We keep hearing the same thing from bag makers and saddlers. They set glued edges, folds and stitch lines with a hammer, and it bruises the grain. I'd like us to make parallel jaw pliers for them: two smooth flat jaws that press the leather and stay parallel whatever its thickness. One hand works the tool and the other feeds the leather, for hundreds of squeezes in a session. So it has to open again by itself, cost no more than 5 N to close empty, and never nip a finger.

Each squeeze should cover at least 30 mm of edge and reach at least 12 mm in, on work up to 12 mm thick. An ordinary 200 N squeeze at the middle of the grip should put 600 N on the leather. Keep the faces parallel within 0.1 mm, including when the work sits under only one end of them. A strong hand can reach 400 N, and that mustn't leave the tool bent. Keep it under 220 mm long, open or shut, and under 400 g. It'll live among damp vegetable-tanned leather and water-based glue, so it mustn't rust, stain or mark the work. Owners should be able to change worn grips with a simple key.

Plan on 1,200 a year. It's a premium tool, so feel and finish come before the last bit of cost. We're a small metalworking shop, though: there's no money for dies or moulds at that number, and one fitter will put them together at the bench.

## Design

**What the squeeze has to do**

The working load is 200 N about 88 mm behind the pivot, the middle of the grip. The overload is 400 N, taken at 108 mm because a strong user holds the tool far out. Levers and forks bend most with the pads shut, so I size them there; the pins and the rivet carry more on thick work.

**Design decisions**

1. **Crossed levers with two floating jaws.**
   - An ordinary pivot loses. With pads 60 mm ahead of it, 12 mm work opens them by 0.2 rad, so a 16 mm pad gapes about 3 mm from heel to tip.
   - Swivelling pads on such a pivot also lose. An edge held only under the tip of a pad tips it over.
   - So each lever carries a front pin and a rear pin on one line through the centre rivet, at equal radii. The four pins form a rectangle at every opening.
   - Each jaw hangs on the front pin of one lever and is guided by a fork on the rear pin of the other. It needs a fork because the pins of one jaw move from 41.0 to 47.6 mm apart as the tool shuts.

2. **Pins 25 mm from the rivet.** Each lever swings 17.3°, from 35° to 17.7° off the tool's axis.
   - This opens the pads 13.5 mm.
   - With the pads nearly shut, their force is the squeeze times the hand's distance over 23.8 mm: 200 × 88 / 23.8 = 740 N before friction.
   - With the same swing, a 20 mm radius opens only 10.8 mm, and a 30 mm radius gives only 620 N, or about 570 N after friction. Both miss the brief.
   - Work 12 mm thick sets the length of the handles, as the hand is then nearer the rivet and the forks rub more. With the middle of the grip 69 mm behind the rivet, greased joints give an estimated 570 N. Necks 8 mm longer ahead of the grips make it 77 mm, and 570 × 77 / 69 = 636 N.

3. **Flat layers, not shaped bodies.** A jaw milled from solid needs a block of about 35 × 18 × 96 mm, and nearly nine tenths of it becomes chips. Forging needs dies. So the levers are flat 2.66 mm plates, crossing in two layers, and each jaw is two 2.66 mm side plates straddling them.
   - Both levers have one outline, turned over for the other side. Only the centre hole differs.
   - A filler plate makes up the second layer of each handle and stops short of the other lever. A spacer ring does the same job at each front pin.

4. **Hardened 420 stainless for levers, side plates and pads.** Damp tanned leather blackens against plain steel. Strength settles the hardening. At the overload the pads see 400 × 108 / 23.8 = 1,815 N, a front pin 3,300 N, a rear pin 1,490 N and the rivet 5,190 N. On 12 mm work the same place on the grip is about 96 mm behind the rivet, so the pad force hardly changes. But a jaw's pins are then only 42 mm apart, and the loads on front pin, rear pin and rivet rise to 3,530, 1,700 and 5,600 N.
   - Lever at the rivet: 3,300 × 23.8 = 79 N m on a section 14.8 mm deep less its hole, or roughly 900 MPa. At 48 HRC the steel yields near 1,250 MPa; annealed, it would bend.
   - Outer fork prong at its root: the plate nearer the lever takes about two thirds of 1,490 N, and 990 N × 7.4 mm on 4.4 × 2.66 mm is about 850 MPa.

5. **Pads 35 × 16 mm, welded to the side plates.** Two sawn slots in the back of each pad take the plates' tongues. The 5.52 mm land between the slots sets the gap between the plates, which leaves 0.2 mm of side play over the two layers. The slots stop 1.2 mm above the working face, so the leather never meets a seam. A 0.5 mm chamfer breaks the face's edges.

6. **A centre rivet that ends flush.** The side plates pass over it as the tool shuts, so nothing may stand proud. Its 7.02 mm body is pressed 1.2 mm into the lower lever and crosses the joint without a step. The tail is riveted into a countersink. The upper lever turns under a sunk head. Bright-drawn 304 upsets without splitting and still has a proof stress of 400 MPa. A 6 mm body would pass that: at the overload on 12 mm work it would see about 485 MPa.

7. **Linkage pins hard in the shank and soft in the tail.** The shanks slide in the forks under load, so they are induction hardened and ground to 5.47 mm for 5.5 mm holes. The tails stay soft and are riveted into collars. The shank is 11.04 mm long over a 10.84 mm stack, so riveting cannot clamp the jaws.

8. **The forks are the open stop.** The rear pins meet the fork roots when open. When shut, the pin centres are still 1.4 mm inside the fork tips.

9. **Rosewood scales on threaded sleeves.** Steel slabs of the same size would add about 120 g and break the mass limit. Sleeves pressed into the filler locate the scales and take an M3 screw from each end, so the hard levers need no threads.

10. **One torsion spring between the handles.** It is 1.4 mm stainless wire with 5⅓ turns, hooked into a hole in each handle and wound 40° wider than it sits, so it still pushes when the tool is open.

**Making 1,200 a year without dies**

- Levers: laser cut, drilled in one jig, hardened, ground to 2.66 mm and in the pivot holes, and tumbled. Inside corners are rounded.
- Side plates: laser cut from sheet as rolled, one shape for all four. Hole and fork are ground in line through both plates after the welded jaw is hardened.
- Pads: milled from flat bar, with every slope within reach from the back, then slotted with a 25 mm saw. Faces are ground and polished last.
- Fillers: laser cut 304 sheet, drilled and reamed.
- Rivet, pins, collars, spacers and sleeves: turned from bar.
- Scales: routed, sanded and oiled, left and right hand.
- Spring: bent and coiled on a wire former.
- Bought: eight ISO 7380 M3 × 5 screws per tool.

**Putting it together at the bench**

1. Seat two side plates on each pad's land, with a gauge block between the forks. Weld, anneal, drill, harden on the block and grind.
2. Press two sleeves into each filler.
3. Grease and cross the levers, press in the rivet, rivet its tail and dress it flush.
4. Lay the fillers on the levers.
5. Slide the jaws on from the sides and add the spacers.
6. Fit the greased pins and collars, then rivet the tails.
7. Screw on the scales with thread locker, at 0.15 N m.
8. Hook in the spring.

**Check against the brief**

- Work 12 mm thick: met, 13.5 mm.
- 30 mm of edge, 12 mm in: met, 34 × 15 mm of flat face.
- 600 N from 200 N: to be tested with greased joints, at an estimated 680 N on thin work and 636 N on 12 mm work. Before friction the thick work would get 200 × 77 / 21 = 733 N, so grease still loses about 97 N. Dry joints at least double that loss, which leaves 540 N or less: missed. The joints need regular grease.
- Parallel within 0.1 mm: met from heel to tip only under a light squeeze. Pin play tilts each jaw by up to 0.06 / 41.0, or 0.05 mm over both 16 mm pads, and the rivet's play adds 0.01 mm. At 740 N the jaws also bend, by an estimated 0.1 mm a pad: missed. Missed too with work under one end: the pads then roll by an estimated 0.6 mm across their 35 mm width. Pin play alone gives each pad 0.03 / 5.3 × 35 = 0.2 mm of roll, as even the rear pins sit in only 5.3 mm of lever and filler, and the thin levers twist besides. The side plates must be deeper, the levers stiffer in twist and the pins a closer fit in both, which adds weight; how far has to be worked out, then tested with a 200 N squeeze.
- 400 N without bending: met on paper at the rivet for work under the middle of the pads, the rest to be tested. On 12 mm work the rivet carries 5,600 N and sees 146 MPa in shear and about 220 in bending, together about 335 MPa. That is within its guaranteed proof stress of 400 MPa, as long as the levers stay 2.66 mm thick; thicker ones need the rivet sized again. Work under the tips or one end of the pads loads the rivet and side plates harder and twists the levers. These sums leave that out, so it has to be worked out with the stiffer parts before the test.
- Hundreds of squeezes a session: to be tested, for wear in the forks and cracks at the welds. The fatigue stress in the welds has to be worked out first.
- Opens itself, under 5 N to close: estimated 1.5 N rising to 2.8 N. The limit is met on paper, but the light opening force is to be tested against friction.
- No nipped fingers: met at the grips, which stay at least 21 mm apart when shut. Missed ahead of the hand, where the side plates of the two jaws close from 14.7 to 1.2 mm apart. A cover carried by one jaw must close that gap to fingers on both faces and reach back to the grips, as the levers nearly meet at the fork tips too. Its shape has to be worked out to pass over the pin heads, where a notch would nip as well. Missed at the pads too, which close from 13.5 mm to nothing beside the hand that feeds the leather: an opening for 12 mm leather lets a fingertip in as well, so the cover also needs a moving guard there that settles on the leather. That guard has to be worked out and tried.
- Under 220 mm: met, 194 mm open and 208 mm shut.
- Under 400 g: to be weighed. The estimated 328 g as drawn leaves 72 g for the cover and the stiffer jaws and levers.
- No rust, stains or marks: to be tested, above all at the welds.
- Grips changed with a key: met, 2 mm hexagon.
- Cost: not costed; prices and shop times have to be gathered. One fitter for 1,200 a year: not shown, the bench work has to be timed on the first tools. No dies or moulds: met.

Three trade-offs remain. The open handles are 123 mm across at the tips, a long reach for a small hand, though on 6 mm leather they are about 85 mm at their widest. Whether such a hand can work the tool alone stays open: small-handed users must try it fully open, and the handles must be reshaped if they can't span it. The 0.2 mm of side play is more than I would like, but welded jaws vary and a tighter gap would bind some of them. The pins' tails are tempered 420, which upsets less readily than 304, so the first riveted heads must be checked for splits.

The model that follows still lacks the finger cover and the stiffer jaws and levers with their closer-fitting pins. Both must be in before the tool is released.

design.py (build123d, millimetres) builds the pieces and their assembly, and ends with product, the parts list, where each made piece names the folder of its shop programs. Its other words: bodies: what moves as one, the first standing still; joins: how the copies of a body hold; joints: a tree, each at 0 in the pose drawn; lifted: off the floor for this move; flexible: thin and springy; stops: copies that meet at the end of a range; loops: pins that close a linkage; springs: their two ends; order: each copy with the way it comes from, and how far; show: about six seconds of the product at work; set: formed after fitting; along: threaded on before the wire is fixed; yearly: how many are made in a year; spec: the ratings, loads, sizes and flows of such a product.

FILE: design.py
"""Parallel-jaw pliers for pressing leather edges.

Origin at the centre rivet, handles toward +y, layers along z. The right half is drawn,
open; the left half is the same shapes turned over.
"""
from math import asin, atan, cos, degrees, radians, sin

from build123d import *


# Linkage
PIN_RADIUS = 25  # centre rivet to front pin and to rear pin
OPEN_ANGLE = 35  # line of the pins to the tool's axis
OPENING = 13.5
SHEET = 2.66  # plates and fillers as rolled, +0 -0.08; the levers are ground to it after hardening
JAW_PLAY = 0.2  # between a jaw's plates and the two layers that they straddle
BORE, PLAY = 5.5, 0.03  # ground holes, and the play of the pins in them
SHANK = BORE - PLAY
PIN_X = PIN_RADIUS * sin(radians(OPEN_ANGLE))
PIN_Y = PIN_RADIUS * cos(radians(OPEN_ANGLE))
SWING = OPEN_ANGLE - degrees(asin((PIN_X - OPENING / 2) / PIN_RADIUS))  # of each lever

# Handle; outlines are lists of corners (x, y, radius)
HANDLE_END = 125.6
GRIP = [(33.9, 30.6, 0), (47.9, 50.6, 75), (60.4, 90.6, 150), (61.4, HANDLE_END, 4.5), (51.9, HANDLE_END, 4.5),
        (47.9, 87.6, 150), (33.4, 55.6, 80), (24.9, 43.6, 0)]
HANDLE = [(28, 19.5, 30), (31.7, 27.6, 20), *GRIP, (17.5, 28.5, 8), (9.5, 26, 6.5)]
LEVER = [*HANDLE, (5, 13.5, 20), (-13, -2, 35), (-23.5, -23.5, 6.5), (-11, -29.5, 6.5), (-2, -11, 25), (15, 1, 35)]
FILLER = [*HANDLE, (7, 16, 8), (17.5, 4.5, 5)]  # front end
SCALE = [*GRIP, (27.9, 36.1, 12)]
SCALE_THICK, SCALE_ROUND = 4.5, 4
SCREWS = [(32.4, 41.6), (55.4, 105.1)]
SEAT, SEAT_DEEP = 6.3, 1  # for an ISO 7380 M3 head
THREAD, THREAD_PITCH, SCREW_LONG = 3, 0.5, 5  # length
SEAT_Z = SHEET + SCALE_THICK - SEAT_DEEP
SLEEVE_FIT, SLEEVE_HOLE = 4.5, 4.7  # pressed into the filler, free in the lever
SLEEVE, SLEEVE_LONG, SLEEVE_BREAK = SLEEVE_FIT + 0.03, 8, 0.2
SOCKET, SOCKET_DEEP, SCREW_HOLE = 4.6, 1.5, 3.2  # a sleeve's end locates the scale, and the head clamps it
SPRING_HOLE, SPRING_AT = 1.8, (24.5, 25.5)

# Jaw, about its front pin
FACE = OPENING / 2 - PIN_X
PAD_REAR = -31
PAD_WIDE, PAD_LONG, PAD_BEVEL = 35, 16, 5
PAD_THICK, PAD_BROW, PAD_END, PAD_TIP = 7.2, 6.2, 3.5, 3  # at rear, bevel, ends and tip
PAD_RIDGE, PAD_BLEND, BROW_BLEND, PAD_BREAK = 16, 14, 5, 0.5
PAD_ACROSS = [(PAD_WIDE / 2, PAD_END, 0), (PAD_RIDGE / 2, PAD_THICK, PAD_BLEND), (-PAD_RIDGE / 2, PAD_THICK, PAD_BLEND), (-PAD_WIDE / 2, PAD_END, 0)]
PAD_ALONG = [(0, PAD_THICK, 0), (PAD_BEVEL - PAD_LONG, PAD_BROW, BROW_BLEND), (-PAD_LONG, PAD_TIP, 0)]
PAD_SIDE = [(0, 0, 0), *PAD_ALONG, (-PAD_LONG, 0, 0)]
TONGUE_FLOOR, TONGUE_PLAY = 1.2, 0.1
SAW = 25  # a slitting saw cuts the pad's slots, and the tongues bed in its arc
SAW_Z = TONGUE_FLOOR + SAW / 2
FORK_TIP = 49  # still holds the rear pin when the shut jaws spring under load
PLATE = [(FACE + TONGUE_FLOOR, PAD_REAR, 0), (FACE + PAD_THICK, PAD_REAR, 0), (4, -29, 3), (10, -5, 9), (0.5, 16.5, 36),
         (9, 41, 16), (3.5, FORK_TIP, 1), (-4, FORK_TIP, 1), (-7, 44, 11), (-7, -3, 6), (-2.5, -10, 9), (-3, -25, 15)]
LAND = 2 * SHEET + JAW_PLAY  # between the pad's slots; the plates seat on it, so it sets their gap
PLATE_Z = (LAND + SHEET) / 2
SLOT = SHEET + TONGUE_PLAY
SLOT_Z = (LAND + SLOT) / 2
FORK, FORK_LONG = BORE, 14
FORK_ROOT, FORK_ROUND = 2 * PIN_Y - SHANK / 2, 2  # the open stop
SPACER, SPACER_BORE = 14, 5.6
SPACER_THICK = SHEET  # fills the layer beside the lever's nose

# Pins
HEAD, HEAD_HIGH, HEAD_ROUND = 8, 3, 0.5
SHANK_LONG = LAND + 2 * SHEET + JAW_PLAY
SHANK_BREAK = 0.25  # leads the shank into the layers
TAIL, TAIL_HOLE = 3.95, 4  # riveting swells the tail to the collar's hole
TAIL_SINK, CROWN, CROWN_ROUND = 6.4, 0.4, 0.3  # the riveted head fills the countersink and stands proud of it

# Centre rivet: pressed into the lower lever, so its full body crosses the joint; the upper lever turns under its sunk head
HEAD_SEAT, RIVET_BREAK = 7.6, 0.25
HEAD_SEAT_DEEP, RIVET_SEAT, RIVET_SEAT_DEEP, RIVET_SINK, RIVET_PLAY = 0.8, 7, 1.2, 7.5, 0.05
RIVET_HEAD, JOURNAL = HEAD_SEAT - PLAY, RIVET_SEAT + 0.02
JOURNAL_BORE = JOURNAL + PLAY
JOURNAL_TOP, RIVET_TOP = SHEET - HEAD_SEAT_DEEP + RIVET_PLAY, SHEET - RIVET_PLAY

# Spring
WIRE, COIL, COIL_PITCH, FULL_TURNS = 1.4, 9.6, 1.45, 5
LEG_ANGLE, SHIN_ANGLE = 30, 57  # to the tool's axis
SHIN, HOOK, BEND = 10, 10, 2
PRELOAD = 40  # degrees that the free legs stand wider
WRAP = 360 * FULL_TURNS + 180 - 2 * LEG_ANGLE
LEG_Z = COIL_PITCH * WRAP / 720
HEEL = Vector(SPRING_AT[0] + (SPRING_HOLE - WIRE) / 2, SPRING_AT[1], LEG_Z)
KNEE = HEEL + Vector(0, SHIN).rotate(Axis.Z, SHIN_ANGLE)
LEG = (KNEE.X - COIL / 2 * cos(radians(LEG_ANGLE))) / sin(radians(LEG_ANGLE))
HIP = KNEE + Vector(0, LEG).rotate(Axis.Z, LEG_ANGLE)
COIL_Y = HIP.Y - COIL / 2 * sin(radians(LEG_ANGLE))
TOE = HEEL - Vector(0, 0, HOOK)


def outline(corners):
    with BuildSketch(mode=Mode.PRIVATE) as shape:
        Polygon(*[corner[:2] for corner in corners], align=None)
        for x, y, radius in corners:
            if radius:
                fillet(shape.vertices().sort_by_distance((x, y, 0))[0], radius)
    return shape.sketch


def lever_with(centre_hole):
    with BuildPart() as lever:
        with BuildSketch():
            add(outline(LEVER))
        extrude(amount=SHEET)
        with Locations((PIN_X, PIN_Y), (-PIN_X, -PIN_Y)):
            Hole(BORE / 2)
        Hole(centre_hole / 2)
        with Locations(*SCREWS):
            Hole(SLEEVE_HOLE / 2)
        with Locations(SPRING_AT):
            Hole(SPRING_HOLE / 2)
    return lever.part


def make_upper_lever():
    with BuildPart() as lever:
        add(lever_with(JOURNAL_BORE))
        with Locations(Rot(180, 0, 0)):
            CounterBoreHole(JOURNAL_BORE / 2, HEAD_SEAT / 2, HEAD_SEAT_DEEP)
    return lever.part


def make_lower_lever():
    with BuildPart() as lever:
        add(lever_with(BORE))
        with Locations((0, 0, SHEET)):
            CounterBoreHole(BORE / 2, RIVET_SEAT / 2, RIVET_SEAT_DEEP)
        with Locations(Rot(180, 0, 0)):
            CounterSinkHole(BORE / 2, RIVET_SINK / 2, counter_sink_angle=90)
    return lever.part


def make_filler():
    with BuildPart() as filler:
        with BuildSketch():
            add(outline(FILLER))
        extrude(amount=SHEET)
        with Locations((PIN_X, PIN_Y)):
            Hole(BORE / 2)
        with Locations(*SCREWS):
            Hole(SLEEVE_FIT / 2)
        with Locations(SPRING_AT):
            Hole(SPRING_HOLE / 2)
    return filler.part


def plate_outline():
    """The tongue is what the saw takes out of the pad."""
    with BuildSketch(mode=Mode.PRIVATE) as shape:
        add(outline([(FACE + z, PAD_REAR + y, radius) for y, z, radius in PAD_SIDE[::-1]]))
        with Locations((FACE + SAW_Z, PAD_REAR)):
            Circle(SAW / 2, mode=Mode.INTERSECT)
        add(outline(PLATE))
    return shape.sketch


def make_side_plate():
    with BuildPart() as plate:
        with BuildSketch():
            add(plate_outline())
            Circle(BORE / 2, mode=Mode.SUBTRACT)
            with Locations((0, FORK_ROOT + FORK_LONG / 2)):
                RectangleRounded(FORK, FORK_LONG, FORK_ROUND, mode=Mode.SUBTRACT)
        extrude(amount=SHEET / 2, both=True)
    return plate.part


def make_pad():
    """Working face on z = 0, rear on y = 0, width along x."""
    with BuildPart() as pad:
        with BuildSketch(Plane.XZ):
            add(outline([(PAD_WIDE / 2, 0, 0), *PAD_ACROSS, (-PAD_WIDE / 2, 0, 0)]))
        extrude(amount=PAD_LONG)
        with BuildSketch(Plane.YZ):
            add(outline(PAD_SIDE))
        extrude(amount=PAD_WIDE, both=True, mode=Mode.INTERSECT)
        chamfer(pad.edges().group_by(Axis.Z)[0], PAD_BREAK)
        with Locations((SLOT_Z, 0, SAW_Z), (-SLOT_Z, 0, SAW_Z)):
            Cylinder(SAW / 2, SLOT, rotation=(0, 90, 0), mode=Mode.SUBTRACT)
    return pad.part


def make_spacer():
    with BuildPart() as spacer:
        with BuildSketch():
            Circle(SPACER / 2)
            Circle(SPACER_BORE / 2, mode=Mode.SUBTRACT)
        extrude(amount=SPACER_THICK)
    return spacer.part


def make_pin(tail_long=None):
    """Shoulder on z = 0. With tail_long: the blank, before its tail is riveted."""
    flare, top, end = (TAIL_SINK - TAIL_HOLE) / 2, SHANK_LONG + HEAD_HIGH, -HEAD_HIGH - CROWN
    tail = [(0, -tail_long, 0), (TAIL / 2, -tail_long, 0), (TAIL / 2, 0, 0)] if tail_long else [
        (0, end, 0), (TAIL_SINK / 2, end, CROWN_ROUND), (TAIL_SINK / 2, -HEAD_HIGH, 0), (TAIL_HOLE / 2, flare - HEAD_HIGH, 0), (TAIL_HOLE / 2, 0, 0)]
    with BuildPart() as pin:
        with BuildSketch(Plane.XZ):
            add(outline([*tail, (SHANK / 2 - SHANK_BREAK, 0, 0), (SHANK / 2, SHANK_BREAK, 0), (SHANK / 2, SHANK_LONG, 0),
                         (HEAD / 2, SHANK_LONG, 0), (HEAD / 2, top, HEAD_ROUND), (0, top, 0)]))
        revolve(axis=Axis.Z)
    return pin.part


def make_collar():
    with BuildPart() as collar:
        with BuildSketch():
            Circle(HEAD / 2)
        extrude(amount=HEAD_HIGH)
        fillet(collar.edges().group_by(Axis.Z)[-1], HEAD_ROUND)
        with Locations((0, 0, HEAD_HIGH)):
            CounterSinkHole(TAIL_HOLE / 2, TAIL_SINK / 2, counter_sink_angle=90)
    return collar.part


def make_rivet(tail_long=None):
    """The levers meet on z = 0. With tail_long: the blank, before its tail is riveted and dressed flush."""
    flare, shoulder = (RIVET_SINK - BORE) / 2, -RIVET_SEAT_DEEP
    tail = [(0, shoulder - tail_long, 0), (SHANK / 2, shoulder - tail_long, 0), (SHANK / 2, shoulder, 0)] if tail_long else [
        (0, -SHEET, 0), (RIVET_SINK / 2, -SHEET, 0), (BORE / 2, flare - SHEET, 0), (BORE / 2, shoulder, 0)]
    with BuildPart() as rivet:
        with BuildSketch(Plane.XZ):
            add(outline([*tail, (JOURNAL / 2, shoulder, 0), (JOURNAL / 2, JOURNAL_TOP, 0),
                         (RIVET_HEAD / 2, JOURNAL_TOP, 0), (RIVET_HEAD / 2, RIVET_TOP, 0), (0, RIVET_TOP, 0)]))
        revolve(axis=Axis.Z)
        chamfer(rivet.edges().filter_by(GeomType.CIRCLE).sort_by(Axis.Z)[-1], RIVET_BREAK)
    return rivet.part


def make_sleeve():
    with BuildPart() as sleeve:
        Cylinder(SLEEVE / 2, SLEEVE_LONG)
        chamfer(sleeve.edges().filter_by(GeomType.CIRCLE), SLEEVE_BREAK)
        Hole(THREAD / 2)
    return sleeve.part


def make_right_scale():
    with BuildPart() as scale:
        with BuildSketch():
            add(outline(SCALE))
        extrude(amount=SCALE_THICK)
        fillet(scale.edges().group_by(Axis.Z)[-1], SCALE_ROUND)
        with Locations(*[(x, y, SCALE_THICK) for x, y in SCREWS]):
            CounterBoreHole(SCREW_HOLE / 2, SEAT / 2, SEAT_DEEP)
        with Locations(*SCREWS):
            Hole(SOCKET / 2, SOCKET_DEEP)
    return scale.part


def make_left_scale():
    return mirror(make_right_scale(), Plane.YZ)


def make_spring():
    rise = LEG_Z - COIL_PITCH * LEG_ANGLE / 360
    coil = Pos(0, COIL_Y, -rise) * Rot(0, 0, 180 - 2 * LEG_ANGLE) * Helix(COIL_PITCH, 2 * rise, COIL / 2, lefthand=True)
    with BuildLine() as leg:
        FilletPolyline(TOE, HEEL, KNEE, HIP, radius=BEND)
        Spline(HIP, coil @ 1, tangents=(HIP - KNEE, -(coil % 1)))
    with BuildPart() as spring:
        with BuildSketch(Plane(TOE)):
            Circle(WIRE / 2)
        turns = [coil.edge().trim(k / (2 * FULL_TURNS), (k + 1) / (2 * FULL_TURNS)) for k in range(2 * FULL_TURNS)]
        sweep(path=Wire([*leg.edges(), *turns, *(Rot(0, 180, 0) * leg.line).edges()]))
    return spring.part


def make_screw():
    """ISO 7380 M3 button head."""
    with BuildPart() as screw:
        with BuildSketch(Plane.XZ):
            with BuildLine():
                Polyline((1.3, 1.65), (0, 1.65), (0, -SCREW_LONG), (THREAD / 2, -SCREW_LONG), (THREAD / 2, 0), (2.85, 0), (2.85, 0.3))
                RadiusArc((2.85, 0.3), (1.3, 1.65), -3)
            make_face()
        revolve(axis=Axis.Z)
        with BuildSketch(Plane.XY.offset(1.65)):
            RegularPolygon(1, 6, major_radius=False)
        extrude(amount=-1.1, mode=Mode.SUBTRACT)
    return screw.part


ROOT_Y, TIP_Y = PAD_REAR - PIN_Y, HANDLE_END - SCALE_ROUND
TILT = atan((PAD_WIDE / 2 - SHEET - SCALE_THICK) / (TIP_Y - ROOT_Y))
RIGHT = Pos(0, 0, PAD_WIDE / 2 * cos(TILT) + ROOT_Y * sin(TILT)) * Rot(-degrees(TILT), 0, 0)
OVER = Rot(0, 180, 0)
LEFT = RIGHT * OVER
SIDES = (RIGHT, LEFT)
PINS = [RIGHT * Pos(x, y) for y in (-PIN_Y, PIN_Y) for x in (PIN_X, -PIN_X)]
SLEEVES = [side * Pos(at) for side in SIDES for at in SCREWS]


def spot(side, *point):
    return list((side * Pos(*point)).position)


def way(x, y, z):
    return list(Vector(x, y, z).rotate(Axis.X, -degrees(TILT)))


def copies(name, *numbers):
    return [f"{name}-{n}" for n in numbers]


UP, DOWN, ALONG = way(0, 0, 1), way(0, 0, -1), way(0, 1, 0)

if __name__ == "__main__":
    filler, plate, pad, spacer = make_filler(), make_side_plate(), make_pad(), make_spacer()
    pin, collar, sleeve, screw = make_pin(), make_collar(), make_sleeve(), make_screw()
    right_scale, left_scale = make_right_scale(), make_left_scale()
    assembly = Compound(children=[
        RIGHT * Pos(0, 0, -SHEET) * make_lower_lever(),  # Lower lever-1
        LEFT * Pos(0, 0, -SHEET) * make_upper_lever(),  # Upper lever-1
        *[side * filler for side in SIDES],  # Filler
        RIGHT * make_rivet(),  # Centre rivet-1
        *[side * Pos(PIN_X, -PIN_Y, z) * plate for side in SIDES for z in (PLATE_Z, -PLATE_Z)],  # Side plate
        *[side * Pos(OPENING / 2, ROOT_Y) * Rot(0, 90, 0) * pad for side in SIDES],  # Pad
        *[side * Pos(PIN_X, -PIN_Y, -SPACER_THICK) * spacer for side in SIDES],  # Spacer
        *[at * Pos(0, 0, -SHANK_LONG / 2) * pin for at in PINS],  # Pin
        *[at * OVER * Pos(0, 0, SHANK_LONG / 2) * collar for at in PINS],  # Collar
        *[at * sleeve for at in SLEEVES],  # Sleeve
        *[side * Pos(0, 0, SHEET) * right_scale for side in SIDES],  # Right scale
        *[side * Pos(0, 0, SHEET) * left_scale for side in SIDES],  # Left scale
        *[at * end * Pos(0, 0, SEAT_Z) * screw for at in SLEEVES for end in (Pos(), OVER)],  # Screw
        RIGHT * make_spring(),  # Spring-1
    ])

product = {
    "name": "Parallel-jaw leather edge pliers",
    "yearly": 1200,
    "pieces": {
        # The centre rivet is of bright-drawn 304 bar (proof stress 400 MPa or more), which upsets without splitting
        # The pins are of 420 bar bought tempered (QT800, about 25 HRC); the grade alone is named
        # The pins' shanks are induction hardened for the forks; their tails stay soft for riveting
        "Lower lever": {"folder": "lower_lever", "material": "stainless steel 420", "finish": "stainless steel"},
        "Upper lever": {"folder": "upper_lever", "material": "stainless steel 420", "finish": "stainless steel"},
        "Filler": {"folder": "filler", "material": "stainless steel 304", "finish": "stainless steel"},
        "Centre rivet": {"folder": "centre_rivet", "material": "stainless steel 304", "finish": "stainless steel", "set": True},
        "Side plate": {"folder": "side_plate", "material": "stainless steel 420", "finish": "stainless steel"},
        "Pad": {"folder": "pad", "material": "stainless steel 420", "finish": "stainless steel"},
        "Spacer": {"folder": "spacer", "material": "stainless steel 304", "finish": "stainless steel"},
        "Pin": {"folder": "pin", "material": "stainless steel 420", "finish": "stainless steel", "set": True},
        "Collar": {"folder": "collar", "material": "stainless steel 304", "finish": "stainless steel"},
        "Sleeve": {"folder": "sleeve", "material": "stainless steel 303", "finish": "stainless steel"},
        "Right scale": {"folder": "right_scale", "material": "rosewood", "finish": "#3a2b25 rosewood"},
        "Left scale": {"folder": "left_scale", "material": "rosewood", "finish": "#3a2b25 rosewood"},
        "Spring": {"folder": "spring", "material": "stainless spring steel 301", "finish": "stainless steel", "flexible": True},
        "Screw": {"bought": f"ISO7380 M{THREAD}x{SCREW_LONG}", "material": "stainless steel 304", "finish": "stainless steel"},
    },
    # The right handle lies in the palm, and the fingers pull the left one.
    # Pins and spacers are free to turn in their holes; each is listed with a body that carries it
    "bodies": {
        "right handle": ["Lower lever-1", "Filler-1", "Centre rivet-1", "Pin-3", "Collar-3", "Sleeve-1", "Sleeve-2",
                         "Right scale-1", "Left scale-2", *copies("Screw", 1, 2, 3, 4)],
        "left handle": ["Upper lever-1", "Filler-2", "Pin-4", "Collar-4", "Sleeve-3", "Sleeve-4",
                        "Right scale-2", "Left scale-1", *copies("Screw", 5, 6, 7, 8)],
        "right jaw": ["Pad-1", "Side plate-1", "Side plate-2", "Pin-1", "Collar-1", "Spacer-1"],
        "left jaw": ["Pad-2", "Side plate-3", "Side plate-4", "Pin-2", "Collar-2", "Spacer-2"],
    },
    "joins": [
        # TIG all round each tongue, annealed straight after, and dressed flush. The tongues seat on the pad's land, and the
        # forks stay clamped on a gauge block as thick as the land, from welding until the jaw is hardened and tempered.
        *[[f"Side plate-{n}", f"Pad-{(n + 1) // 2}", "weld"] for n in (1, 2, 3, 4)],
        *[[f"Pin-{n}", f"Collar-{n}", "stake"] for n in (1, 2, 3, 4)],
        ["Centre rivet-1", "Lower lever-1", "press"],
        ["Centre rivet-1", "Lower lever-1", "stake"],
        *[[f"Sleeve-{n}", f"Filler-{(n + 1) // 2}", "press"] for n in (1, 2, 3, 4)],
    ],
    "joints": [
        {"name": "left pivot", "type": "hinge", "on": "right handle", "moves": "left jaw", "at": spot(LEFT, PIN_X, -PIN_Y), "axis": DOWN, "range": [0, SWING], "lifted": True},
        {"name": "squeeze", "type": "hinge", "on": "right handle", "moves": "left handle", "at": spot(RIGHT, 0, 0), "axis": DOWN, "range": [0, 2 * SWING], "lifted": True},
        {"name": "right pivot", "type": "hinge", "on": "left handle", "moves": "right jaw", "at": spot(RIGHT, PIN_X, -PIN_Y), "axis": UP, "range": [0, SWING], "lifted": True},
    ],
    "loops": [
        {"between": ["left jaw", "left handle"], "type": "slot", "at": spot(LEFT, PIN_X, PIN_Y), "axis": UP, "along": ALONG},
        {"between": ["right jaw", "right handle"], "type": "slot", "at": spot(RIGHT, PIN_X, PIN_Y), "axis": UP, "along": ALONG},
    ],
    "stops": [
        {"joint": "squeeze", "at": 0, "between": ["Pin-3", "Side plate-1"]},  # all four fork roots stop it
        {"joint": "squeeze", "at": 2 * SWING, "between": ["Pad-1", "Pad-2"]},
    ],
    "springs": [{"copy": "Spring-1", "from": ["right handle", spot(RIGHT, HEEL.X, HEEL.Y)], "to": ["left handle", spot(LEFT, HEEL.X, HEEL.Y)]}],

    "order": [
        {"group": "right jaw", "steps": [{"put": ["Pad-1"]}, {"put": copies("Side plate", 1, 2), "from": ALONG, "travel": 15}]},
        {"group": "left jaw", "steps": [{"put": ["Pad-2"]}, {"put": copies("Side plate", 3, 4), "from": ALONG, "travel": 15}]},
        {"group": "right filler", "steps": [{"put": ["Filler-1"]}, {"put": copies("Sleeve", 1, 2), "from": DOWN, "travel": 15}]},
        {"group": "left filler", "steps": [{"put": ["Filler-2"]}, {"put": copies("Sleeve", 3, 4), "from": UP, "travel": 15}]},
        # Rivet, pins, forks and the faces between the layers get PTFE grease as they go together.
        {"put": ["Lower lever-1"]},
        {"put": ["Upper lever-1"], "from": UP, "travel": 10},
        # The rivet is pressed home to its shoulder and riveted, and its tail is dressed flush before the jaws go on.
        {"put": ["Centre rivet-1"], "from": UP, "travel": 15},
        {"put": ["@right filler"], "from": UP, "travel": 10},
        {"put": ["@left filler"], "from": DOWN, "travel": 10},
        {"put": ["@right jaw"], "from": way(1, 0, 0), "travel": 60},
        {"put": ["@left jaw"], "from": way(-1, 0, 0), "travel": 60},
        {"put": ["Spacer-1"], "from": way(1, 0, 0), "travel": 25},
        {"put": ["Spacer-2"], "from": way(-1, 0, 0), "travel": 25},
        {"put": copies("Pin", 1, 2, 3, 4), "from": UP, "travel": 20},
        {"put": copies("Collar", 1, 2, 3, 4), "from": DOWN, "travel": 10},
        {"put": ["Right scale-1", "Left scale-1"], "from": UP, "travel": 10},
        {"put": ["Right scale-2", "Left scale-2"], "from": DOWN, "travel": 10},
        # The screws go in with thread locker, at 0.15 N m.
        {"put": copies("Screw", 1, 3, 6, 8), "from": UP, "travel": 10},
        {"put": copies("Screw", 2, 4, 5, 7), "from": DOWN, "travel": 10},
        # The right hook goes in from above; the left leg is then sprung under its handle and hooked up
        {"put": ["Spring-1"], "from": UP, "travel": 20},
    ],
    "spec": {"size": [194, None, PAD_WIDE], "loads": [{"joint": "squeeze", "newtons": 400}]},
    "show": [{"move": {"squeeze": angle}, "seconds": 1.5} for angle in (2 * SWING, 0, 2 * SWING, 0)],
}
